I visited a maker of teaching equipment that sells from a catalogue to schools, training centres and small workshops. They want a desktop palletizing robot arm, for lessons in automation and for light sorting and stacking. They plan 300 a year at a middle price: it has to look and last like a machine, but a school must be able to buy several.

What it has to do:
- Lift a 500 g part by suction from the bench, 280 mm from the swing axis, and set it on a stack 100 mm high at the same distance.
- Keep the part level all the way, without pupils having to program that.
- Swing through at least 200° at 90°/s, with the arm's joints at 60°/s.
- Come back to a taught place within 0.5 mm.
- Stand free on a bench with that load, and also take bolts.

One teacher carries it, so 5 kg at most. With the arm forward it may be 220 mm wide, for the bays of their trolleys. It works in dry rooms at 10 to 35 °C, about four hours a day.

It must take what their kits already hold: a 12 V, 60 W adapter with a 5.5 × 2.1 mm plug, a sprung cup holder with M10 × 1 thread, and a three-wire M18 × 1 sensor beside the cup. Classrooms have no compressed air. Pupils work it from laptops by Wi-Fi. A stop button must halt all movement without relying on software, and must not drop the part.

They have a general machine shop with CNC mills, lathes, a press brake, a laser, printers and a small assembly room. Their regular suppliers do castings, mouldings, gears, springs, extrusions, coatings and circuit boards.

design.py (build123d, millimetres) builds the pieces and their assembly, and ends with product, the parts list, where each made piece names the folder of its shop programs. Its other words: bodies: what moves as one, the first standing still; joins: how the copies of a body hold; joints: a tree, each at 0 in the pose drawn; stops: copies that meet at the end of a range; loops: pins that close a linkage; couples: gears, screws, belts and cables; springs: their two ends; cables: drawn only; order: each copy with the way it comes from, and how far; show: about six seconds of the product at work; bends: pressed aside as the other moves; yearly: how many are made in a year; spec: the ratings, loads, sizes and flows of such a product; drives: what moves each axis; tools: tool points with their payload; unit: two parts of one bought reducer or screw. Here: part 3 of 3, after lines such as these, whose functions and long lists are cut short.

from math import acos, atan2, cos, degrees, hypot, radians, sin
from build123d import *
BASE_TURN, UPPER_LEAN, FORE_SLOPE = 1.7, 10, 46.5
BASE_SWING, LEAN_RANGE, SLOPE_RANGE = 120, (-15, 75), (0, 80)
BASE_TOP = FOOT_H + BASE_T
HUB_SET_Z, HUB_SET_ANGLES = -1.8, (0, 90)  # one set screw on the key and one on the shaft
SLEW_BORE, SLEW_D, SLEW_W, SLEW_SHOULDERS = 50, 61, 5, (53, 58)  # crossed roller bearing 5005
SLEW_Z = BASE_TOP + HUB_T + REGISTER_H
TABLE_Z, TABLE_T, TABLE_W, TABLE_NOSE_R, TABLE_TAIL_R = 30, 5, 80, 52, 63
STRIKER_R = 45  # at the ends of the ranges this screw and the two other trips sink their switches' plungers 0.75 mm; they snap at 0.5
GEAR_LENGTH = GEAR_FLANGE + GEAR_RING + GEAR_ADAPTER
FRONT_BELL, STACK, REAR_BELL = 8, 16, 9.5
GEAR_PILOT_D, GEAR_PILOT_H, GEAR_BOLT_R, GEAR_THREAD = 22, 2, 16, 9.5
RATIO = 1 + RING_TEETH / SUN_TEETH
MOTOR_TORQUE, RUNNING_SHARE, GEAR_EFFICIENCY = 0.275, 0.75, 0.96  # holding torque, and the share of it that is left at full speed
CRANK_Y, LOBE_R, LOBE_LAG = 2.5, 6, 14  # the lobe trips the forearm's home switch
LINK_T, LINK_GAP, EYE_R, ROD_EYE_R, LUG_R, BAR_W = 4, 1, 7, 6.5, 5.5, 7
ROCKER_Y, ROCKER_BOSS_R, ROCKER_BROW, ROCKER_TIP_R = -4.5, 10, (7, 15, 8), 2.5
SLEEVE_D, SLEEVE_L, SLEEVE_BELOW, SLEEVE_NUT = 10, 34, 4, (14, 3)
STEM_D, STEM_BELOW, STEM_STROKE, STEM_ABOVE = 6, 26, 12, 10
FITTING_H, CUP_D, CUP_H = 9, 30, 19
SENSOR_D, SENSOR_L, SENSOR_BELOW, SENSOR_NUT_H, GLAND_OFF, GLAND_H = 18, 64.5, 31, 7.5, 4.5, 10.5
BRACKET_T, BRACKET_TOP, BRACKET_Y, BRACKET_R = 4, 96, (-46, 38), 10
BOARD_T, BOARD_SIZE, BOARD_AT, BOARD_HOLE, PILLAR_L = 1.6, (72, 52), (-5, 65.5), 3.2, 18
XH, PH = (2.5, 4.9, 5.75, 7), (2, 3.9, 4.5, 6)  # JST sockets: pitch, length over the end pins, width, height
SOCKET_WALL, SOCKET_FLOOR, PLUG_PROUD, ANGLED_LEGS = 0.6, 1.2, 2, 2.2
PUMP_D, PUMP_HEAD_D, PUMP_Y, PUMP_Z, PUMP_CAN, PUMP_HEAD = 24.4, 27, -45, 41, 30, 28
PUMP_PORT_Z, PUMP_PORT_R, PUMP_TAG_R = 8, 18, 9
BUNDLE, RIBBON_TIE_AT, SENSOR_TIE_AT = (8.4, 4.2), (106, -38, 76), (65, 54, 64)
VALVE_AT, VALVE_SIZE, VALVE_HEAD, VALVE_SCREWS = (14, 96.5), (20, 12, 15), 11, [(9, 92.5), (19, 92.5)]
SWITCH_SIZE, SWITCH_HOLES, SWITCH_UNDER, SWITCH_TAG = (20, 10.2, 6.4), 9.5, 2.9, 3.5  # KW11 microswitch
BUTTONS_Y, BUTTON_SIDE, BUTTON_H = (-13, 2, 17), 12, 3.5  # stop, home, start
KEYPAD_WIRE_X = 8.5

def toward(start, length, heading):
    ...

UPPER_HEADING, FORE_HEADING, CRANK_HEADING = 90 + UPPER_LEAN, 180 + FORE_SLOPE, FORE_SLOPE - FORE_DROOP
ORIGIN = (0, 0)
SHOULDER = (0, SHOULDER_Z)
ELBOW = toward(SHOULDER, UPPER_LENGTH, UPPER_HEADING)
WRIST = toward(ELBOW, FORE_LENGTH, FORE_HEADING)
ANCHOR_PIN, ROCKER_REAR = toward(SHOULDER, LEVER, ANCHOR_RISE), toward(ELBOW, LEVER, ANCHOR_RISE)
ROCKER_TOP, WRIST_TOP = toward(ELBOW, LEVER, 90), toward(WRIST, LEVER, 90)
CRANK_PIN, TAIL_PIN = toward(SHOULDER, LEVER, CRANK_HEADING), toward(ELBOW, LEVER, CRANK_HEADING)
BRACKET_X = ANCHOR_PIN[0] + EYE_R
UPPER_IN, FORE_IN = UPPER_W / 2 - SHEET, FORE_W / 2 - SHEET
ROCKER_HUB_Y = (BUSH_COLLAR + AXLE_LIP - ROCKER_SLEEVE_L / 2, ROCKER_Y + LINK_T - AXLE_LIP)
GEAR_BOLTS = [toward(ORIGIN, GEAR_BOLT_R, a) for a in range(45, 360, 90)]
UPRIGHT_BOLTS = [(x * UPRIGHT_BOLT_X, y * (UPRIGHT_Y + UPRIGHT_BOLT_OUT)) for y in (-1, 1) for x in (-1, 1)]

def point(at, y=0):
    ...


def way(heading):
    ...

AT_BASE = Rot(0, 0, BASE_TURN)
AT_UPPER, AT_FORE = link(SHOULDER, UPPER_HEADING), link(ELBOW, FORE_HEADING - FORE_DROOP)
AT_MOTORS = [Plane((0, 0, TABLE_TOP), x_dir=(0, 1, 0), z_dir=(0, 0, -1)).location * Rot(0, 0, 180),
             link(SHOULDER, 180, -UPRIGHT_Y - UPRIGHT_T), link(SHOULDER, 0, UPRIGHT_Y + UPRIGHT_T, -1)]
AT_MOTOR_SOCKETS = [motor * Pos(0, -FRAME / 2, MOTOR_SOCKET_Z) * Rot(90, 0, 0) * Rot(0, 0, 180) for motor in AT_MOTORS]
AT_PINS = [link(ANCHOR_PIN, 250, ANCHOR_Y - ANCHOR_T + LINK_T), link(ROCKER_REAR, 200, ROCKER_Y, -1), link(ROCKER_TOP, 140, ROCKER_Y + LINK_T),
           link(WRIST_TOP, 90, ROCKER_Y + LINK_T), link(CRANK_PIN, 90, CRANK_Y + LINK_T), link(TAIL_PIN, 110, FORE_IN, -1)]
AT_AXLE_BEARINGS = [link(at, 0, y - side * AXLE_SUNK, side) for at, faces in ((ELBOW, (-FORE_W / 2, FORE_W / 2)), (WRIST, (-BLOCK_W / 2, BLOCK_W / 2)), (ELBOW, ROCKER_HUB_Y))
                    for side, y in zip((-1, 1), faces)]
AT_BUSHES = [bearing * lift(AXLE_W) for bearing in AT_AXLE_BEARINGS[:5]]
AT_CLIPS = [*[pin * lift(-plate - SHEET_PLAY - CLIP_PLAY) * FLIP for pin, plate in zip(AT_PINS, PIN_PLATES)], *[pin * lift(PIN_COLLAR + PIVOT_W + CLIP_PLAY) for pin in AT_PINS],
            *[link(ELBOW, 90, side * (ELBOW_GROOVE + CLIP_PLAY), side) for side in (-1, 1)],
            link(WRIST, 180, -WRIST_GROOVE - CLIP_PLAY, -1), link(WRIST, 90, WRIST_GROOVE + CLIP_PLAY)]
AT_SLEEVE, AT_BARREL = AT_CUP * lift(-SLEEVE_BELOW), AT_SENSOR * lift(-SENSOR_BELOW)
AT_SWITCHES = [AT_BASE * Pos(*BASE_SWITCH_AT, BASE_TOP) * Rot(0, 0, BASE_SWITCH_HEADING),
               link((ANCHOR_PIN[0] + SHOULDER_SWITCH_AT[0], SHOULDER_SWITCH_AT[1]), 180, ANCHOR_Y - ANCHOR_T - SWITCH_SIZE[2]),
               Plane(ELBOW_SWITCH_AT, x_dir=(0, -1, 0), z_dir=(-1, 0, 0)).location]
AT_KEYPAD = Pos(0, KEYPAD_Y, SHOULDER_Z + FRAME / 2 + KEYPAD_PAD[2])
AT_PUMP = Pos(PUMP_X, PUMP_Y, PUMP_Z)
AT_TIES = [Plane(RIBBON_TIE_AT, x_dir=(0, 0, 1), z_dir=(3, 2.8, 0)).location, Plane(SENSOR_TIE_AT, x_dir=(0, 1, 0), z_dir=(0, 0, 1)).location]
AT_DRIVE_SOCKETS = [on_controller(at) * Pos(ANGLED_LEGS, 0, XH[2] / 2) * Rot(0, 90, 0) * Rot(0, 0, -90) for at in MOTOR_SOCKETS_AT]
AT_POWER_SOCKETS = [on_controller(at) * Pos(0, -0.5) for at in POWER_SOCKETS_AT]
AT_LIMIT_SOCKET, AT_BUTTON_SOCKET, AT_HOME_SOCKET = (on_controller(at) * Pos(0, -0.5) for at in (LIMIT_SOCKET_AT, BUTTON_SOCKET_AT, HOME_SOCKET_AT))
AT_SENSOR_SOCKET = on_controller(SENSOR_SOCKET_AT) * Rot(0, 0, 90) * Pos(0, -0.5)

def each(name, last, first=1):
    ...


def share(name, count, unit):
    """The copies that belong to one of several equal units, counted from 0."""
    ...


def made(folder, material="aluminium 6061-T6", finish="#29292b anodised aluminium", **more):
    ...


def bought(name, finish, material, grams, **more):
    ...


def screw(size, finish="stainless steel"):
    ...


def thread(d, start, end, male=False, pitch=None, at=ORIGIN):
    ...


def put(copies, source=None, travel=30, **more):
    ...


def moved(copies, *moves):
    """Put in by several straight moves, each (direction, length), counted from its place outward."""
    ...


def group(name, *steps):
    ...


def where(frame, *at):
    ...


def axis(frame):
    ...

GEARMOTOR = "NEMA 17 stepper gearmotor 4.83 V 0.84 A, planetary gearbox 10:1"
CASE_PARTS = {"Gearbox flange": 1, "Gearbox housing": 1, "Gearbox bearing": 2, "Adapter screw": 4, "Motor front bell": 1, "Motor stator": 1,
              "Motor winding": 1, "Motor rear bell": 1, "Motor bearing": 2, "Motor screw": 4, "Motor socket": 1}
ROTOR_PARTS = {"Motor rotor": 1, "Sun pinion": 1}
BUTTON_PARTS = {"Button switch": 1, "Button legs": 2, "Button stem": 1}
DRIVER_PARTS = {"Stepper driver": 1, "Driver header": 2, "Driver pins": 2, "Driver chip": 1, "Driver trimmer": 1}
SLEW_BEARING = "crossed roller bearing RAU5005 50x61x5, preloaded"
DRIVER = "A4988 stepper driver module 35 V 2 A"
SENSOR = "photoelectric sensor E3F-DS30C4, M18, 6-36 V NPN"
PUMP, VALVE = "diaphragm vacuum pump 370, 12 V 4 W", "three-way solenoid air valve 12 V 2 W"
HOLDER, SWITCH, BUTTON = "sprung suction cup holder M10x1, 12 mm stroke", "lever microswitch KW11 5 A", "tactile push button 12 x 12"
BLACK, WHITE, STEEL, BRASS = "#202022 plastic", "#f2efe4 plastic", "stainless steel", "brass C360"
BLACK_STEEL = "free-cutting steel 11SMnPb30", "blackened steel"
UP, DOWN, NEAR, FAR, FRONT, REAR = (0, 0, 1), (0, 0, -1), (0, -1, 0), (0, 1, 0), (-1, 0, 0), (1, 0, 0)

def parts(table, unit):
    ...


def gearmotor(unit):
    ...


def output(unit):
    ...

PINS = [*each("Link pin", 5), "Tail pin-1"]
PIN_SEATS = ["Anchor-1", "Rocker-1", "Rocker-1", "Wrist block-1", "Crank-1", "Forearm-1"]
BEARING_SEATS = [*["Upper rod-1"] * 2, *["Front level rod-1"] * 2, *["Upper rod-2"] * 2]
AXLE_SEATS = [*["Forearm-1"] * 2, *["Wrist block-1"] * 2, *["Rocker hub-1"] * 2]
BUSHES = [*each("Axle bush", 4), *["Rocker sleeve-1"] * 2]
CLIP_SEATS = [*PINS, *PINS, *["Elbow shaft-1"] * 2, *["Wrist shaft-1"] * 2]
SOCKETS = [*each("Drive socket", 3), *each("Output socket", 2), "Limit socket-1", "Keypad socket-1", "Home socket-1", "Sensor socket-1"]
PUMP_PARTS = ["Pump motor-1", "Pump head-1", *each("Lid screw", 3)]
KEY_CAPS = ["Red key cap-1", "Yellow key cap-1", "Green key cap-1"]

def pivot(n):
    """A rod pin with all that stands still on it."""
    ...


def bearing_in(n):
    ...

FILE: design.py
def axle_bearing_in(n):
    return put([f"Axle bearing inner-{n}", f"Axle bearing outer-{n}"], axis(AT_AXLE_BEARINGS[n - 1]), 6)

def bushed(*bearings):
    return [*map(axle_bearing_in, bearings), *[put(BUSHES[n - 1], axis(AT_BUSHES[n - 1]), 6) for n in bearings]]


def clip_on(n):
    return put(f"Circlip-{n}", axis(AT_CLIPS[n - 1]), 3)


def pin_in(n, *washer):
    return [put(PINS[n - 1], axis(AT_PINS[n - 1]), 8), *washer, clip_on(n)]


def with_bearings(name, copy, *bearings):
    return group(name, put(copy), *map(bearing_in, bearings))


def motor_on_upright(unit, inward):
    return [put(f"Upright-{unit}"), put(gearmotor(unit), [-v for v in inward]), put(share("Gearbox screw", 4, unit - 1), inward)]


# Supply: 12 V, 5 A through the barrel jack, from an enclosed mains adapter that has the fuse and the current limit.
# It feeds the three A4988 drivers (0.84 A a phase), the pump (0.35 A), the valve (0.17 A) and the sensor (0.02 A).
# 3.3 V, 2 A from the step-down converter U3 feeds the Wi-Fi module, the port expander and the drivers' logic.
# Base, shoulder and forearm motors: drivers A1, A2, A3, each by a four-wire ribbon. Pump: transistor Q1 (PWM). Valve: transistor Q2.
# Home switches, sensor, home and start buttons: inputs of the expander U2.
# Stop: the red button, a broken stop wire, a pulled keypad plug or power-up clears the latch U4, and the gates U5 to U7 block all steps without the processor.
# Motors and pump stay on, so the arm holds its load. Only the green button sets the latch again. There are no brakes, encoders or fans: park the arm before unplugging it.
# Without current the valve joins cup and pump; with current it vents the cup. The hoses are silicone, 2.5 x 4, stretched over their barbs.
# Hose and sensor cable slide in the arm's channels, and are cut 50 mm longer than they lie here for the elbow's range
WIRE_D, HOSE_D = 1.2, 4
X, Y, Z = (1, 0, 0), (0, 1, 0), (0, 0, 1)


def lead(d, finish, *stations):
    """A cable through (body, point) or (body, point, direction); without a direction it runs on smoothly."""
    spots = [Vector(*station[1]) for station in stations]
    runs = [(b - a).normalized() for a, b in zip(spots, spots[1:])]
    ways = [Vector(*station[2]) if len(station) > 2 else a + b for station, a, b in zip(stations, runs[:1] + runs, runs + runs[-1:])]
    return {"d": d, "finish": finish, "through": [[station[0], list(spot), list(w.normalized())] for station, spot, w in zip(stations, spots, ways)]}


def ribbon(colours, starts, middle, ends):
    """Wires side by side. starts, ends: each wire's own stations; middle: (point, direction across) on the turret."""
    return [lead(WIRE_D, f"{colour} plastic", *start, *[("turret", Vector(*at) + Vector(*across).normalized() * WIRE_D * (n - (len(colours) - 1) / 2)) for at, across in middle], *end)
            for n, (colour, start, end) in enumerate(zip(colours, starts, ends))]


def contacts(frame, series, places, out):
    """Where wires leave (out = 1) or enter (out = -1) a plug; places are counted in pitches from its middle."""
    return [[("turret", where(frame, n * series[0], 0, series[3] + PLUG_PROUD), [out * v for v in axis(frame)])] for n in places]


def switch_tag(n, x):
    return where(AT_SWITCHES[n], x, -SWITCH_UNDER - SWITCH_TAG, SWITCH_SIZE[2] / 2)


def inside(body, frame, *places):
    return [(body, where(frame, *at)) for at in places]


RED, ORANGE, YELLOW, GREEN, BLUE, BROWN, GREY = "#d8281c", "#f07a1c", "#e8d028", "#1c9070", "#2050b0", "#6a4a32", "#a09498"
WINDING_PINS = (-2.5, 0.5, -0.5, 2.5)  # the windings lie on the motor's pins 1-4 and 3-6, so the middle wires cross
FOUR_PINS, TWO_PINS = (-1.5, -0.5, 0.5, 1.5), (-0.5, 0.5)
KEYPAD_WIRES_Y = [y + side * 5.5 for y in BUTTONS_Y for side in (-1, 1)]
HOSE, SENSOR_CABLE = "#eeeadc rubber", "#9a9a96 rubber"
SENSOR_SPLIT = (78, 27, 33.5)
# 120 mm of the base switch's lead lie loose under the turntable's tail and pay out as the turret swings
SLACK_LOOP = [(48, -17), (46, 4), (39, 23), (36, 32), (42, 37), (48, 30), (54, 8), (55, -9), (62, -17)]
VALVE_X = BRACKET_X + BRACKET_T + VALVE_SIZE[2] / 2

CABLES = [
    *ribbon(("#f0f0ea", "#1c1c1c", BROWN, RED), contacts(AT_MOTOR_SOCKETS[0], PH, WINDING_PINS[::-1], 1),
            [((36.5, -1.5, 87), Y), ((37, 1, 68), (0, 1, 0.3)), ((39, 20, 56), Z), ((44, 40, 54), Z), ((58, 47, 51), Z), ((70, 45, 48.5), Z)],
            contacts(AT_DRIVE_SOCKETS[0], XH, FOUR_PINS[::-1], -1)),
    *ribbon((BROWN, RED, ORANGE, YELLOW), contacts(AT_MOTOR_SOCKETS[1], PH, WINDING_PINS[::-1], 1),
            [((2, -81, 80), (1, 1, 1)), ((5, -55, 74), Z), ((15, -35, 72), Z), ((27, -30.6, 73), Z), ((33.5, -24.5, 73), Z), ((28, -14, 73), Z), ((27, 4, 71), Z),
             ((36, 28, 68), Z), ((46, 42, 66), Z), ((59, 47, 64), Z), ((70, 45, 62.5), Z)],
            contacts(AT_DRIVE_SOCKETS[1], XH, FOUR_PINS[::-1], -1)),
    *ribbon((YELLOW, GREEN, BLUE, GREY), contacts(AT_MOTOR_SOCKETS[2], PH, WINDING_PINS[::-1], 1),
            [((1, 81, 73), (-1, -0.6, 0.5)), ((4, 63, 60), (-0.3, 0, 1)), ((20, 46, 65), Z), ((40, 41, 77), Z), ((57, 46, 77), Z), ((70, 45, 76.5), Z)],
            contacts(AT_DRIVE_SOCKETS[2], XH, FOUR_PINS[::-1], -1)),
    *ribbon((BROWN, RED, ORANGE, YELLOW, GREEN, BLUE),
            [[("turret", where(AT_KEYPAD, KEYPAD_WIRE_X, y, 0), (1, 0, -0.45)), ("turret", where(AT_KEYPAD, 20, 0.8 * y, -2.2))] for y in KEYPAD_WIRES_Y],
            [((39, -56, 129), (0, 1, -0.2)), ((54, -54, 113), (-0.4, 0.6, -0.5)), ((71, -51, 92), (-0.6, 0, -0.8)), ((91, -45, 79), (-0.3, 0, -1)), (RIBBON_TIE_AT, DOWN),
             ((110, -27, 78), (0.4, 0, -1)), ((101, -17, 81), (0.4, 0.7, -0.7)), ((90, -13, 81), Y)],
            contacts(AT_BUTTON_SOCKET, PH, (-2.5, -1.5, -0.5, 0.5, 1.5, 2.5), -1)),
    *ribbon((YELLOW, ORANGE, RED, BROWN),
            [[("turret", switch_tag(1, 0), (1, -0.3, -0.4)), ("turret", (48, -19.8, 86.2)), ("turret", (55, -17, 94))],
             [("turret", switch_tag(1, -8), (1, 0, 0.2)), ("turret", (53.5, -15.5, 94))],
             *[[("turret", switch_tag(2, x), (0, -0.5, -1)), ("turret", (39 + n, 5 + n, 77 - 2 * n)), ("turret", (42.5, -3 + 1.3 * n, 85)), ("turret", (44.5, -3 + 1.3 * n, 96)), ("turret", (52, -5 + 1.3 * n, 103))]
               for n, x in enumerate((0, -8))]],
            [((66, -9, 106), Y), ((82, -5, 103), Y), ((93, -7, 94), Y), ((88, -12, 87.7), Y)],
            contacts(AT_LIMIT_SOCKET, PH, FOUR_PINS, -1)),
    *ribbon(("#1c1c1c", "#f0f0ea"), [[("base", switch_tag(0, x), (0.3, 1, 0)), *[("base", (*at, BASE_TOP + (n + 0.8) * WIRE_D)) for at in SLACK_LOOP], ("base", (70, -9, 20 + n * WIRE_D))]
                                     for n, x in enumerate((-8, 0))],
            [((72, 12, 29), Z), ((68, 38, 33), Z), ((64, 49, 46), X), (where(AT_TIES[1], -2.2, 0, 0), X), ((66, 46, 83), X), ((76, 28, 95), X), ((91, 2, 92), X), ((95, -11, 80), Y), ((88, -13, 74.5), Y)],
            contacts(AT_HOME_SOCKET, PH, TWO_PINS, -1)),
    *ribbon((RED, "#1c1c1c"), [[("turret", where(AT_PUMP, *toward(ORIGIN, PUMP_TAG_R, a), -3), DOWN), ("turret", at)] for a, at in ((-15, (49, -49, 30)), (195, (38, -48, 27)))],
            [((59, -44, 35), Y), ((64, -35, 40), Z), ((69, -29, 35.5), Y), ((84, -27, 30.5), Y), ((92.5, -26, 37.5), Y), ((86, -25.7, 44), Y)], contacts(AT_POWER_SOCKETS[0], XH, TWO_PINS, -1)),
    *ribbon((RED, "#1c1c1c"), [[("turret", (VALVE_X + 0.5, VALVE_AT[0] + y, VALVE_AT[1] - 5.5), DOWN)] for y in (-2, 2)],
            [((60, 13, 70), Y), ((61, 6, 46), Y), ((68, -2, 35), Y), ((84, -11, 31), Y), ((92, -16, 37.5), Y), ((86, -17, 43.8), Y)], contacts(AT_POWER_SOCKETS[1], XH, TWO_PINS, -1)),
    lead(HOSE_D, SENSOR_CABLE, ("wrist", where(AT_BARREL, 0, GLAND_OFF, SENSOR_L + GLAND_H), UP), ("wrist", (-191, 2, 193)),
         *inside("forearm", AT_FORE, (141, 68, -3), (126, 45, -8), (113, 32, -9.8), (96, 21, -10), (76, 19, -10), (50, 25, -10), (6, 29, -9.8)),
         *inside("upper arm", AT_UPPER, (153, 27, -10.2), (139, 39, -14.3), (117, 44, -14.4), (95, 44, -13), (55, 44, -12.6), (30, 43, -12.6), (13, 47, -12)),
         *[("turret", at) for at in ((68, -2, 128), (86, 16, 123), (86, 30, 110), (73, 46, 90), where(AT_TIES[1], 2, 0, 0), (68, 47, 42))], ("turret", SENSOR_SPLIT, (0.5, -1, -0.15))),
    *ribbon((BROWN, "#1c1c1c", BLUE), [[("turret", SENSOR_SPLIT, (0.5, -1, -0.15))]] * 3, [((86, 21, 32), Y), ((93, 18, 39), Y), ((88, 18, 46), (0, 0.5, 1))], contacts(AT_SENSOR_SOCKET, PH, (-1, 0, 1), -1)),
    lead(HOSE_D, HOSE, ("cup", where(AT_SLEEVE, 0, 0, SLEEVE_L + STEM_ABOVE), UP),
         *inside("forearm", AT_FORE, (124, 42.5, 9), (105, 40, 9.5), (75, 38, 9.3), (28, 36, 9.3)),
         ("rocker", point(toward(ELBOW, 29, 90), 7.5), (1, -0.15, -0.1)),
         *inside("upper arm", AT_UPPER, (128, 31, 3.4), (100, 41, 3.4), (65, 43.5, 0), (32, 43.5, -2.4), (13, 47, -1)),
         ("turret", (57, 18, 124)), ("turret", (VALVE_X, VALVE_AT[0] + VALVE_SIZE[0] / 2 + 4, VALVE_AT[1] + 10), DOWN)),
    lead(HOSE_D, HOSE, ("turret", where(AT_PUMP, PUMP_PORT_R, 0, PUMP_CAN + PUMP_PORT_Z), (1, 0.5, 0)), ("turret", (62, -30, 80)), ("turret", (61, -17, 86)),
         ("turret", (VALVE_X, VALVE_AT[0] - VALVE_SIZE[0] / 2 - 6, VALVE_AT[1]), (0, 1, 0.2))),
]

UPPER_BACKWARD, UPPER_FORWARD = way(UPPER_HEADING - 90), way(UPPER_HEADING + 90)
FORE_BACKWARD, FORE_INWARD = way(CRANK_HEADING + 90), way(CRANK_HEADING - 90)
PEAK_TORQUE = round(MOTOR_TORQUE * RATIO * GEAR_EFFICIENCY, 2)
RATED_TORQUE = round(RUNNING_SHARE * PEAK_TORQUE, 2)
CUP_TOP = where(AT_SLEEVE, 0, 0, 0)
CUP_LIP = where(AT_SLEEVE, 0, 0, -STEM_BELOW - FITTING_H - CUP_H)


def hinge(name, on, moves, at, y=0, **more):
    return {"name": name, "type": "hinge", "on": on, "moves": moves, "at": point(at, y), "axis": NEAR, **more}


ROD_Y = {"rear": ROCKER_Y - LINK_GAP - LINK_T / 2, "front": ROCKER_Y + LINK_GAP + 1.5 * LINK_T, "drive": CRANK_Y + LINK_GAP + 1.5 * LINK_T}

product = {
    "name": "Three-axis desktop palletizing robot arm",
    "yearly": 300,
    "pieces": {
        "Base plate": made("base_plate"), "Base hub": made("base_hub", *BLACK_STEEL), "Bearing ring": made("bearing_ring"),
        "Spigot": made("spigot", *BLACK_STEEL), "Bearing spacer": made("bearing_spacer"),
        "Turntable": made("turntable", threads=[thread(3, TABLE_T, 0, at=at) for at in [*UPRIGHT_BOLTS, (-STRIKER_R, 0)]]),
        "Upright": made("upright"), "Anchor": made("anchor"), "Bracket": made("bracket"),
        "Drive hub": made("drive_hub", *BLACK_STEEL), "Crank hub": made("crank_hub", *BLACK_STEEL), "Rocker hub": made("rocker_hub", *BLACK_STEEL),
        "Crank": made("crank"), "Rocker": made("rocker"), "Wrist block": made("wrist_block"),
        "Upper arm": made("upper_arm", "aluminium 5052-H32"),
        "Forearm": made("forearm", "aluminium 5052-H32"),
        "Upper rod": made("upper_rod"), "Front level rod": made("front_rod"),
        "Link pin": made("link_pin", "stainless steel 303", STEEL), "Tail pin": made("tail_pin", "stainless steel 303", STEEL),
        "Elbow shaft": made("elbow_shaft", "stainless steel 303", STEEL), "Wrist shaft": made("wrist_shaft", "stainless steel 303", STEEL),
        "Axle bush": made("axle_bush", BRASS, "brass"), "Rocker sleeve": made("rocker_sleeve", BRASS, "brass"),
        "Upper cover": made("upper_cover", "PETG", "#3c4043 plastic"), "Forearm cover": made("fore_cover", "PETG", "#3c4043 plastic"),
        "Elbow cap": made("elbow_cap", "PETG", "#303032 plastic"), "Switch holder": made("switch_holder", "PETG", BLACK),
        "Tool plate": made("tool_plate", "acrylic", "clear"), "Cup spring": made("cup_spring", "stainless steel 304", STEEL),
        "Controller board": made("controller", "FR4", "#1c4c9c plastic"), "Keypad board": made("keypad", "FR4", WHITE),

        "Gearbox flange": bought(GEARMOTOR, "steel", "steel", 90, threads=[thread(4, 0, -GEAR_THREAD, at=at) for at in GEAR_BOLTS]),
        "Gearbox housing": bought(GEARMOTOR, "#1d1d1f paint", "steel", 150),
        "Gearbox bearing": bought(GEARMOTOR, "steel", "steel", 8), "Adapter screw": bought(GEARMOTOR, STEEL, "steel", 0.5),
        "Planet carrier": bought(GEARMOTOR, "steel", "steel", 30),
        "Planet": bought(GEARMOTOR, "steel", "steel", 8), "Sun pinion": bought(GEARMOTOR, "steel", "steel", 5),
        "Motor rotor": bought(GEARMOTOR, "steel", "steel", 50), "Motor stator": bought(GEARMOTOR, "#19191b paint", "steel", 95),
        "Motor winding": bought(GEARMOTOR, "copper", "copper", 35),
        "Motor front bell": bought(GEARMOTOR, "#242426 paint", "aluminium", 20), "Motor rear bell": bought(GEARMOTOR, "#242426 paint", "aluminium", 24),
        "Motor bearing": bought(GEARMOTOR, "steel", "steel", 4.5), "Motor screw": bought(GEARMOTOR, "zinc steel", "steel", 1.6),
        "Motor socket": bought(GEARMOTOR, WHITE, "PA6", 0.6),
        "Key": bought("parallel key DIN 6885 A 2x2x12", "steel", "steel", 0.4),
        "Turntable bearing outer": bought(SLEW_BEARING, "steel", "steel", 21), "Turntable bearing inner": bought(SLEW_BEARING, "steel", "steel", 11),
        "Shoulder bearing outer": bought("flanged ball bearing F6702ZZ 15x21x4", "steel", "steel", 2.5), "Shoulder bearing inner": bought("flanged ball bearing F6702ZZ 15x21x4", "steel", "steel", 1.4),
        "Axle bearing outer": bought("flanged ball bearing MF128ZZ 8x12x3.5", "steel", "steel", 0.7), "Axle bearing inner": bought("flanged ball bearing MF128ZZ 8x12x3.5", "steel", "steel", 0.4),
        "Pivot bearing outer": bought("flanged ball bearing MF106ZZ 6x10x3", "steel", "steel", 0.5), "Pivot bearing inner": bought("flanged ball bearing MF106ZZ 6x10x3", "steel", "steel", 0.3),
        "Circlip": bought("circlip DIN 471 6x0.7", "blackened steel", "spring steel", 0.1, flexible=True),
        "Foot": bought("rubber foot 20 x 10, screw-on", "black rubber", "rubber", 3),
        "Tail washer": bought("shim washer 6x10x0.2", STEEL, "steel", 0.1), "Dowel": screw("ISO2338 4x8"),
        "Upper standoff": bought("hex standoff M3x35", "nickel", "brass", 4.7, threads=[thread(3, 0, 8), thread(3, 2 * UPPER_IN, 2 * UPPER_IN - 8)]),
        "Forearm standoff": bought("hex standoff M3x25", "nickel", "brass", 3.1, threads=[thread(3, 0, 8), thread(3, 2 * FORE_IN, 2 * FORE_IN - 8)]),
        "Board pillar": bought("hex standoff M3x18 with 4 mm stud", "blackened steel", "steel", 2.5, threads=[thread(3, 0, -BRACKET_T, True), thread(3, PILLAR_L, PILLAR_L - 8)]),
        "Foot screw": screw("ISO7045 M4x8"), "Base hub screw": screw("ISO10642 M4x10"), "Bearing ring screw": screw("ISO4762 M3x8"), "Spigot screw": screw("ISO4762 M4x16"),
        "Base set screw": screw("ISO4026 M3x6"), "Drive set screw": screw("ISO4026 M3x8"), "Crank set screw": screw("ISO4026 M3x4"), "Tool set screw": screw("ISO4026 M3x6"),
        "Striker screw": screw("ISO4762 M3x16"), "Striker nut": screw("ISO4032 M3"), "Upright screw": screw("ISO4762 M3x10"), "Gearbox screw": screw("ISO7380 M4x10", "blackened steel"),
        "Anchor screw": screw("ISO10642 M3x12"), "Drive hub screw": screw("ISO7380 M3x8"), "Standoff screw": screw("ISO7380 M3x8"),
        "Clamp screw": screw("ISO4762 M3x8"), "Switch screw": screw("ISO7045 M2x10"), "Switch tapping screw": screw("TAPPING 2.2x12"), "Holder screw": screw("ISO4762 M2.5x20"),
        "Bracket screw": screw("ISO4762 M3x10"), "Valve screw": screw("ISO10642 M2x6"), "Board screw": screw("ISO4762 M3x6"),

        "Cup holder sleeve": bought(HOLDER, "nickel", "brass", 14, threads=[thread(SLEEVE_D, 0, SLEEVE_L, True, 1)]),
        "Cup holder stem": bought(HOLDER, "nickel", "brass", 15, threads=[thread(5, -STEM_BELOW, -STEM_BELOW - 5, True)]),
        "Cup holder nut": bought("lock nut M10x1, 14 across flats", "nickel", "brass", 2.3, threads=[thread(SLEEVE_D, 0, SLEEVE_NUT[1], pitch=1)]),
        "Cup fitting": bought("suction cup fitting M5", "nickel", "brass", 9, threads=[thread(5, FITTING_H, FITTING_H - 6.5)]),
        "Suction cup": bought("bellows suction cup 30 mm", "#f4f3ea rubber", "silicone", 3),
        "Sensor barrel": bought(SENSOR, "#1fb0b4 plastic", "ABS", 36, threads=[thread(SENSOR_D, 0, SENSOR_L, True, 1)]),
        "Sensor lens": bought(SENSOR, "#b0488c plastic", "acrylic", 1), "Sensor cap": bought(SENSOR, BLACK, "ABS", 2),
        "Sensor nut": bought("plastic nut M18x1", BLACK, "PA6", 1.5, threads=[thread(SENSOR_D, 0, SENSOR_NUT_H, pitch=1)]),
        "Pump motor": bought(PUMP, "zinc steel", "steel", 48), "Pump head": bought(PUMP, WHITE, "ABS", 14), "Lid screw": bought(PUMP, "zinc steel", "steel", 0.3),
        "Pump tie": bought("cable tie 2.5 x 150", WHITE, "PA6", 0.4, flexible=True), "Harness tie": bought("cable tie 2.5 x 60", WHITE, "PA6", 0.1, flexible=True),
        "Valve frame": bought(VALVE, "zinc steel", "steel", 8, threads=[thread(2, 0, 2.2, at=(y - VALVE_AT[0], z - VALVE_AT[1])) for y, z in VALVE_SCREWS]),
        "Valve coil": bought(VALVE, "#2438b0 plastic", "copper", 7), "Valve head": bought(VALVE, WHITE, "acetal (POM)", 1.5),
        "Limit switch": bought(SWITCH, BLACK, "PA6", 1.8), "Switch lever": bought(SWITCH, STEEL, "stainless spring steel 301", 0.2, flexible=True),
        "Power jack": bought("DC barrel jack 5.5 x 2.1, 12 V 5 A", BLACK, "PBT-GF30", 1.5),
        "Driver socket": bought("socket strip 1x8, 2.54 mm, 3 A", "#e6c41e plastic", "PBT-GF30", 0.6),
        "Stepper driver": bought(DRIVER, "#2f8062 plastic", "FR4", 1), "Driver header": bought(DRIVER, BLACK, "PBT-GF30", 0.3), "Driver pins": bought(DRIVER, "tin", "brass", 0.1),
        "Driver chip": bought(DRIVER, BLACK, "bakelite", 0.1), "Driver trimmer": bought(DRIVER, STEEL, "steel", 0.05),
        "Motor plug": bought("plug JST PHR-6, 2 A", WHITE, "PA6", 0.3),
        "Drive socket": bought("socket JST S4B-XH-A, 3 A", WHITE, "PA6", 0.5), "Drive plug": bought("plug JST XHP-4, 3 A", WHITE, "PA6", 0.4),
        "Output socket": bought("socket JST B2B-XH-A, 3 A", WHITE, "PA6", 0.3), "Output plug": bought("plug JST XHP-2, 3 A", WHITE, "PA6", 0.2),
        **{f"{use} socket": bought(f"socket JST B{pins}B-PH-K, 2 A", WHITE, "PA6", 0.3) for use, pins in (("Limit", 4), ("Keypad", 6), ("Home", 2), ("Sensor", 3))},
        **{f"{use} plug": bought(f"plug JST PHR-{pins}, 2 A", WHITE, "PA6", 0.2) for use, pins in (("Limit", 4), ("Keypad", 6), ("Home", 2), ("Sensor", 3))},
        "Foam pad": bought("double-sided foam tape 9 x 46 x 3", "#38383a rubber", "foam", 0.3),
        "Button switch": bought(BUTTON, BLACK, "PA6", 1), "Button legs": bought(BUTTON, "tin", "brass", 0.05), "Button stem": bought(BUTTON, "#e8b81c plastic", "acetal (POM)", 0.1),
        "Red key cap": bought("key cap 12 x 12, red", "#e8492c plastic", "ABS", 0.3), "Yellow key cap": bought("key cap 12 x 12, yellow", "#ecd028 plastic", "ABS", 0.3),
        "Green key cap": bought("key cap 12 x 12, green", "#22a878 plastic", "ABS", 0.3), "Key lens": bought("clear key cap cover 12 x 12", "clear", "PC", 0.3),
    },
    "bodies": {
        "base": ["Base plate-1", *each("Foot", 4), *each("Foot screw", 4), "Base hub-1", "Bearing ring-1", *each("Base hub screw", 4), "Turntable bearing outer-1",
                 *each("Bearing ring screw", 4), *each("Base set screw", 2), *output(0), "Limit switch-1", "Switch lever-1", *each("Switch screw", 2)],
        "turret": ["Turntable-1", "Spigot-1", *each("Spigot screw", 4), "Turntable bearing inner-1", "Bearing spacer-1", "Striker screw-1", "Striker nut-1",
                   *each("Dowel", 4), *each("Upright", 2), *each("Upright screw", 4),
                   *each("Gearbox screw", 8), "Anchor-1", *each("Anchor screw", 2), *pivot(1), *[copy for unit in range(3) for copy in parts({**CASE_PARTS, **DRIVER_PARTS}, unit)],
                   *each("Motor plug", 3), *each("Limit switch", 3, 2), *each("Switch lever", 3, 2), *each("Switch screw", 4, 3), *each("Switch tapping screw", 2),
                   "Switch holder-1", *each("Holder screw", 2), "Bracket-1", *each("Bracket screw", 2), *each("Board pillar", 3), *PUMP_PARTS, "Pump tie-1", *each("Harness tie", 2),
                   "Valve frame-1", "Valve coil-1", "Valve head-1", *each("Valve screw", 2), "Controller board-1", *each("Board screw", 3), "Power jack-1", *each("Driver socket", 6),
                   *SOCKETS, *[name.replace("socket", "plug") for name in SOCKETS], "Foam pad-1", "Keypad board-1", *each("Button switch", 3), *each("Button legs", 6), *each("Button stem", 3),
                   *KEY_CAPS, *each("Key lens", 3)],
        "upper arm": ["Upper arm-1", "Drive hub-1", *each("Drive hub screw", 4), "Drive set screw-1", *output(1), "Shoulder bearing outer-1", *each("Upper standoff", 2),
                      *each("Standoff screw", 4), "Upper cover-1", *each("Elbow cap", 2), "Elbow shaft-1", *each("Circlip", 14, 13), *each("Axle bush", 2),
                      "Rocker sleeve-1", *each("Axle bearing inner", 2), *each("Axle bearing inner", 6, 5)],
        "crank": ["Crank-1", "Crank hub-1", *each("Drive hub screw", 8, 5), "Crank set screw-1", *output(2), "Shoulder bearing inner-1", *pivot(5)],
        "drive rod": ["Upper rod-2", *each("Pivot bearing outer", 6, 5)],
        "forearm": ["Forearm-1", *each("Axle bearing outer", 2), *each("Forearm standoff", 2), *each("Standoff screw", 8, 5), "Forearm cover-1", "Wrist shaft-1",
                    *each("Circlip", 16, 15), *each("Axle bush", 4, 3), *each("Axle bearing inner", 4, 3), *pivot(6), "Tail washer-1"],
        "rear rod": ["Upper rod-1", *each("Pivot bearing outer", 2)],
        "rocker": ["Rocker-1", "Rocker hub-1", *each("Axle bearing outer", 6, 5), *pivot(2), *pivot(3)],
        "front rod": ["Front level rod-1", *each("Pivot bearing outer", 4, 3)],
        "wrist": ["Wrist block-1", *each("Axle bearing outer", 4, 3), *pivot(4), "Tool plate-1", "Clamp screw-1", *each("Tool set screw", 2), "Cup holder sleeve-1",
                  *each("Cup holder nut", 2), "Cup spring-1", "Sensor barrel-1", "Sensor lens-1", "Sensor cap-1", *each("Sensor nut", 2)],
        "cup": ["Cup holder stem-1", "Cup fitting-1", "Suction cup-1"],
        "base rotor": parts(ROTOR_PARTS, 0), "shoulder rotor": parts(ROTOR_PARTS, 1), "forearm rotor": parts(ROTOR_PARTS, 2),
    },
    # Screws get removable threadlocker, at the tool plate a grade that is safe on acrylic. The clamp screw only takes up the pocket's play
    "joins": [
        # The miniature bearings' N7 seats are a light press, and get retaining compound as well
        ["Turntable bearing outer-1", "Bearing ring-1", "press"], ["Shoulder bearing outer-1", "Upper arm-1", "press"],
        *[[f"Pivot bearing outer-{n}", seat, "press"] for n, seat in enumerate(BEARING_SEATS, 1)],
        *[[f"Axle bearing outer-{n}", seat, "press"] for n, seat in enumerate(AXLE_SEATS, 1)],
        *[[f"Axle bearing inner-{n}", seat, "glue"] for n, seat in enumerate(BUSHES, 1)],
        *[[pin, seat, "press"] for pin, seat in zip(PINS, PIN_SEATS)], ["Rocker hub-1", "Rocker-1", "glue"], *[[pin, "Turntable-1", "press"] for pin in each("Dowel", 4)],
        *[[f"Circlip-{n}", seat, "snap"] for n, seat in enumerate(CLIP_SEATS, 1)],
        *[[f"Key-{n}", f"Planet carrier-{n}", "press"] for n in (1, 2, 3)],
        # Covers and caps stick on thin double-sided tape, which isn't drawn, and peel off for service
        ["Upper cover-1", "Upper arm-1", "glue"], ["Forearm cover-1", "Forearm-1", "glue"], *[[cap, "Upper arm-1", "glue"] for cap in each("Elbow cap", 2)],
        ["Suction cup-1", "Cup fitting-1", "snap"], ["Pump tie-1", "Pump motor-1", "tie"], ["Pump tie-1", "Bracket-1", "tie"],
        *[[name, "Controller board-1", "solder"] for name in ["Power jack-1", *each("Driver socket", 6), *SOCKETS]],
        # Plugs and driver modules hold by their own catches and sprung contacts, and pull off by hand
        *[[name.replace("socket", "plug"), name, "press"] for name in [*SOCKETS, *each("Motor socket", 3)]],
        *[[f"Driver header-{n}", f"Driver socket-{n}", "press"] for n in range(1, 7)],
        ["Foam pad-1", "Motor stator-2", "glue"], ["Foam pad-1", "Keypad board-1", "glue"], *[[name, "Keypad board-1", "solder"] for name in each("Button switch", 3)],
        *[[cap, f"Button stem-{n}", "press"] for n, cap in enumerate(KEY_CAPS, 1)], *[[f"Key lens-{n}", cap, "press"] for n, cap in enumerate(KEY_CAPS, 1)],
    ],
    "joints": [
        {"name": "base", "type": "hinge", "on": "base", "moves": "turret", "at": [0, 0, SLEW_Z + SLEW_W / 2], "axis": UP, "range": [BASE_TURN - BASE_SWING, BASE_TURN + BASE_SWING]},
        # Shoulder and crank also limit each other: the controller keeps the angle at the elbow between 20 and 150 degrees
        # To home, both run together at one speed, each until its own switch trips, so that the elbow neither folds nor straightens too far
        hinge("shoulder", "turret", "upper arm", SHOULDER, range=[lean - UPPER_LEAN for lean in LEAN_RANGE]),
        hinge("forearm crank", "turret", "crank", SHOULDER, range=[slope - FORE_SLOPE for slope in SLOPE_RANGE]),
        hinge("elbow", "upper arm", "forearm", ELBOW),
        hinge("crank pin", "crank", "drive rod", CRANK_PIN, ROD_Y["drive"]),
        hinge("rocker", "upper arm", "rocker", ELBOW, sum(ROCKER_HUB_Y) / 2),
        hinge("anchor pin", "turret", "rear rod", ANCHOR_PIN, ROD_Y["rear"]),
        hinge("wrist", "forearm", "wrist", WRIST),
        hinge("rocker pin", "rocker", "front rod", ROCKER_TOP, ROD_Y["front"]),
        {"name": "cup plunger", "type": "slide", "on": "wrist", "moves": "cup", "at": CUP_TOP, "axis": UP, "range": [0, STEM_STROKE]},
        *[{"name": name, "type": "hinge", "on": "turret", "moves": name, "at": where(motor, 0, 0, -GEAR_LENGTH - FRONT_BELL - STACK / 2), "axis": direction}
          for name, motor, direction in zip(("base rotor", "shoulder rotor", "forearm rotor"), AT_MOTORS, (DOWN, NEAR, NEAR))],
    ],
    "loops": [
        {"between": ["drive rod", "forearm"], "at": point(TAIL_PIN, ROD_Y["drive"]), "axis": NEAR},
        {"between": ["rear rod", "rocker"], "at": point(ROCKER_REAR, ROD_Y["rear"]), "axis": NEAR},
        {"between": ["front rod", "wrist"], "at": point(WRIST_TOP, ROD_Y["front"]), "axis": NEAR},
    ],
    "couples": [{"follows": rotor_joint, "drive": joint, "ratio": RATIO, "between": [f"Sun pinion-{n + 1}", f"Planet-{3 * n + 1}"], "unit": True}
                for n, (rotor_joint, joint) in enumerate((("base rotor", "base"), ("shoulder rotor", "shoulder"), ("forearm rotor", "forearm crank")))],
    "drives": [{"joint": joint, "by": [f"Motor stator-{n}", f"Motor rotor-{n}"], "rated": RATED_TORQUE, "peak": PEAK_TORQUE, "speed": speed}
               for n, (joint, speed) in enumerate((("base", 90), ("shoulder", 60), ("forearm crank", 60)), 1)],
    "tools": [{"on": "Suction cup-1", "at": CUP_LIP, "payload_kg": 0.5}],
    "stops": [{"joint": "cup plunger", "at": at, "between": ["Cup holder stem-1", "Cup holder sleeve-1"]} for at in (0, STEM_STROKE)],
    "springs": [{"copy": "Cup spring-1", "from": ["wrist", CUP_TOP], "to": ["cup", where(AT_SLEEVE, 0, 0, -STEM_BELOW)]}],
    "bends": [["Switch lever-1", "Striker screw-1"], ["Switch lever-2", "Upper arm-1"], ["Switch lever-3", "Crank-1"]],
    "cables": CABLES,
    "order": [
        group("base plate", put("Base plate-1"), put(each("Foot", 4), DOWN, 12), put(each("Foot screw", 4), DOWN, 16),
              put(["Limit switch-1", "Switch lever-1"], UP), put(each("Switch screw", 2), UP)),
        group("base bearing", put("Bearing ring-1"), put(["Turntable bearing outer-1", "Turntable bearing inner-1"], DOWN), put("Spigot-1", DOWN),
              put("Base hub-1", DOWN), put(each("Bearing ring screw", 4), UP), put("Bearing spacer-1", UP)),

        with_bearings("rear rod", "Upper rod-1", 1, 2), with_bearings("front rod", "Front level rod-1", 3, 4), with_bearings("drive rod", "Upper rod-2", 5, 6),
        group("anchor", put("Anchor-1"), *pin_in(1)),
        group("cup holder", put(["Cup holder sleeve-1", "Cup holder stem-1"]), put("Cup holder nut-1", DOWN, 40), put("Cup spring-1", DOWN, 40),
              put("Cup fitting-1", DOWN), put("Suction cup-1", DOWN)),
        group("tool", put("Tool plate-1"), put("@cup holder", DOWN, 50), put("Cup holder nut-2", UP, 50),
              put(["Sensor barrel-1", "Sensor lens-1", "Sensor cap-1"], UP, 50), put("Sensor nut-1", DOWN, 40), put("Sensor nut-2", UP, 50)),
        group("wrist block", put("Wrist block-1"), *bushed(3, 4), *pin_in(4), put("@tool", FRONT), put(each("Tool set screw", 2), DOWN), put("Clamp screw-1", UP)),
        group("level chain", put("Rocker-1"), put("Rocker hub-1", NEAR), axle_bearing_in(5), axle_bearing_in(6), put("Rocker sleeve-1", NEAR), *pin_in(2), *pin_in(3),
              put("@rear rod", NEAR), clip_on(8), put("@anchor", NEAR), clip_on(7), put("@front rod", FAR), clip_on(9), put("@wrist block", NEAR), clip_on(10)),
        group("crank", put("Crank-1"), *pin_in(5), put("Crank hub-1", NEAR), put(each("Drive hub screw", 8, 5), NEAR)),
        group("forearm", put("Forearm-1"), *bushed(1, 2), *pin_in(6, put("Tail washer-1", FAR, 3))),
        group("upper arm", put("Upper arm-1"), put(["Shoulder bearing outer-1", "Shoulder bearing inner-1"], FAR, 6)),
        group("arm", put("@level chain"), put("@forearm", FORE_BACKWARD, 90), put("Wrist shaft-1", NEAR, 40), clip_on(15), clip_on(16),
              moved("@drive rod", (NEAR, 6.4), (UPPER_FORWARD, 10), (way(UPPER_HEADING + 180), 90)), clip_on(12),
              put(each("Forearm standoff", 2), FORE_INWARD), put(each("Standoff screw", 6, 5), NEAR), put(each("Standoff screw", 8, 7), FAR),
              put("@upper arm", UPPER_BACKWARD, 110), put("Elbow shaft-1", NEAR, 50), clip_on(13), clip_on(14),
              moved("@crank", (NEAR, 4.8), (UPPER_FORWARD, 1.5), (NEAR, 1.7), (UPPER_FORWARD, 70)), clip_on(11),
              moved("Drive hub-1", (FAR, 3), (UPPER_FORWARD, 50)), put(each("Drive hub screw", 4), NEAR),
              put(each("Upper standoff", 2), UPPER_FORWARD, 15), put(each("Standoff screw", 2), NEAR), put(each("Standoff screw", 4, 3), FAR)),
        group("shoulder drive", *motor_on_upright(1, FAR), put("Key-2", way(UPPER_HEADING), 10)),
        group("forearm drive", *motor_on_upright(2, NEAR), put("Key-3", way(CRANK_HEADING), 10)),
        group("forearm switch", put("Switch holder-1"), put(["Limit switch-3", "Switch lever-3"], FRONT), put(each("Switch tapping screw", 2), FRONT)),
        group("bracket", put("Bracket-1"), put(["Valve frame-1", "Valve coil-1", "Valve head-1"], REAR), put(each("Valve screw", 2), FRONT), put(each("Board pillar", 3), REAR)),
        group("striker", put("Striker screw-1"), put("Striker nut-1", UP)),

        put("Turntable-1"), put(each("Dowel", 4), UP), put("@striker", DOWN), put(gearmotor(0), UP), put("Key-1", REAR, 10), put("Motor plug-1", REAR),
        put("@arm", UP, 120), put(each("Anchor screw", 2), DOWN),
        put("@base bearing", DOWN), put(each("Spigot screw", 4), DOWN),
        *[put(name, axis(AT_BASE * Rot(0, 0, a) * Rot(0, 90, 0)), 40) for name, a in zip(each("Base set screw", 2), HUB_SET_ANGLES)],
        put("@base plate", DOWN), put(each("Base hub screw", 4), DOWN, 12),

        put("@shoulder drive", NEAR, 40), put("@forearm drive", FAR, 40), put(each("Upright screw", 4), UP, 15),
        put("Drive set screw-1", UPPER_FORWARD), put("Crank set screw-1", FORE_BACKWARD, 45),
        put("@forearm switch", REAR), put(each("Holder screw", 2), REAR), moved("@bracket", (UP, 5), (REAR, 40)), put(each("Bracket screw", 2), REAR),
        put(["Limit switch-2", "Switch lever-2"], REAR, 45), put(each("Switch screw", 4, 3), NEAR),

        put(PUMP_PARTS, NEAR, 70), put("Pump tie-1", in_place="tied"),
        group("controller", put("Controller board-1"), put(["Power jack-1", *each("Driver socket", 6), *SOCKETS], REAR)),
        put("@controller", REAR), put(each("Board screw", 3), REAR), *[put(parts(DRIVER_PARTS, unit), REAR) for unit in range(3)],
        put(each("Drive plug", 3), FAR), put([*each("Output plug", 2), "Limit plug-1", "Keypad plug-1", "Home plug-1", "Sensor plug-1"], REAR), put(each("Motor plug", 3, 2), DOWN, 15),
        group("keypad", put("Keypad board-1"), *[put(parts(BUTTON_PARTS, unit), UP) for unit in range(3)], put(KEY_CAPS, UP), put(each("Key lens", 3), UP)),
        put("Foam pad-1", UP), put("@keypad", UP), put(each("Harness tie", 2), in_place="tied"),
        put("Upper cover-1", UPPER_BACKWARD), put("Forearm cover-1", FORE_BACKWARD), put("Elbow cap-1", NEAR), put("Elbow cap-2", FAR),
    ],
    "show": [
        {"move": {"base": -55, "shoulder": 25, "forearm crank": -15}, "seconds": 1.2},
        {"move": {"shoulder": 42, "forearm crank": 8}, "seconds": 0.8},
        {"move": {"shoulder": 0, "forearm crank": -38}, "seconds": 1},
        {"move": {"base": 70}, "seconds": 1.5},
        {"move": {"shoulder": 50, "forearm crank": -3}, "seconds": 1},
        {"move": {"base": 0, "shoulder": 0, "forearm crank": 0}, "seconds": 1.2},
    ],
    "spec": {"grams": 4170, "volts": 12, "watts": 60,
             # 0.35 bar is vacuum, and this is the cup holder's part of its way: the hoses run on through the valve to the pump
             "flows": [{"of": "air", "bar": 0.35, "in": where(AT_SLEEVE, 0, 0, 2 - STEM_BELOW - FITTING_H - CUP_H), "out": where(AT_SLEEVE, 0, 0, SLEEVE_L + STEM_ABOVE - 1), "bore": 2}]},
}
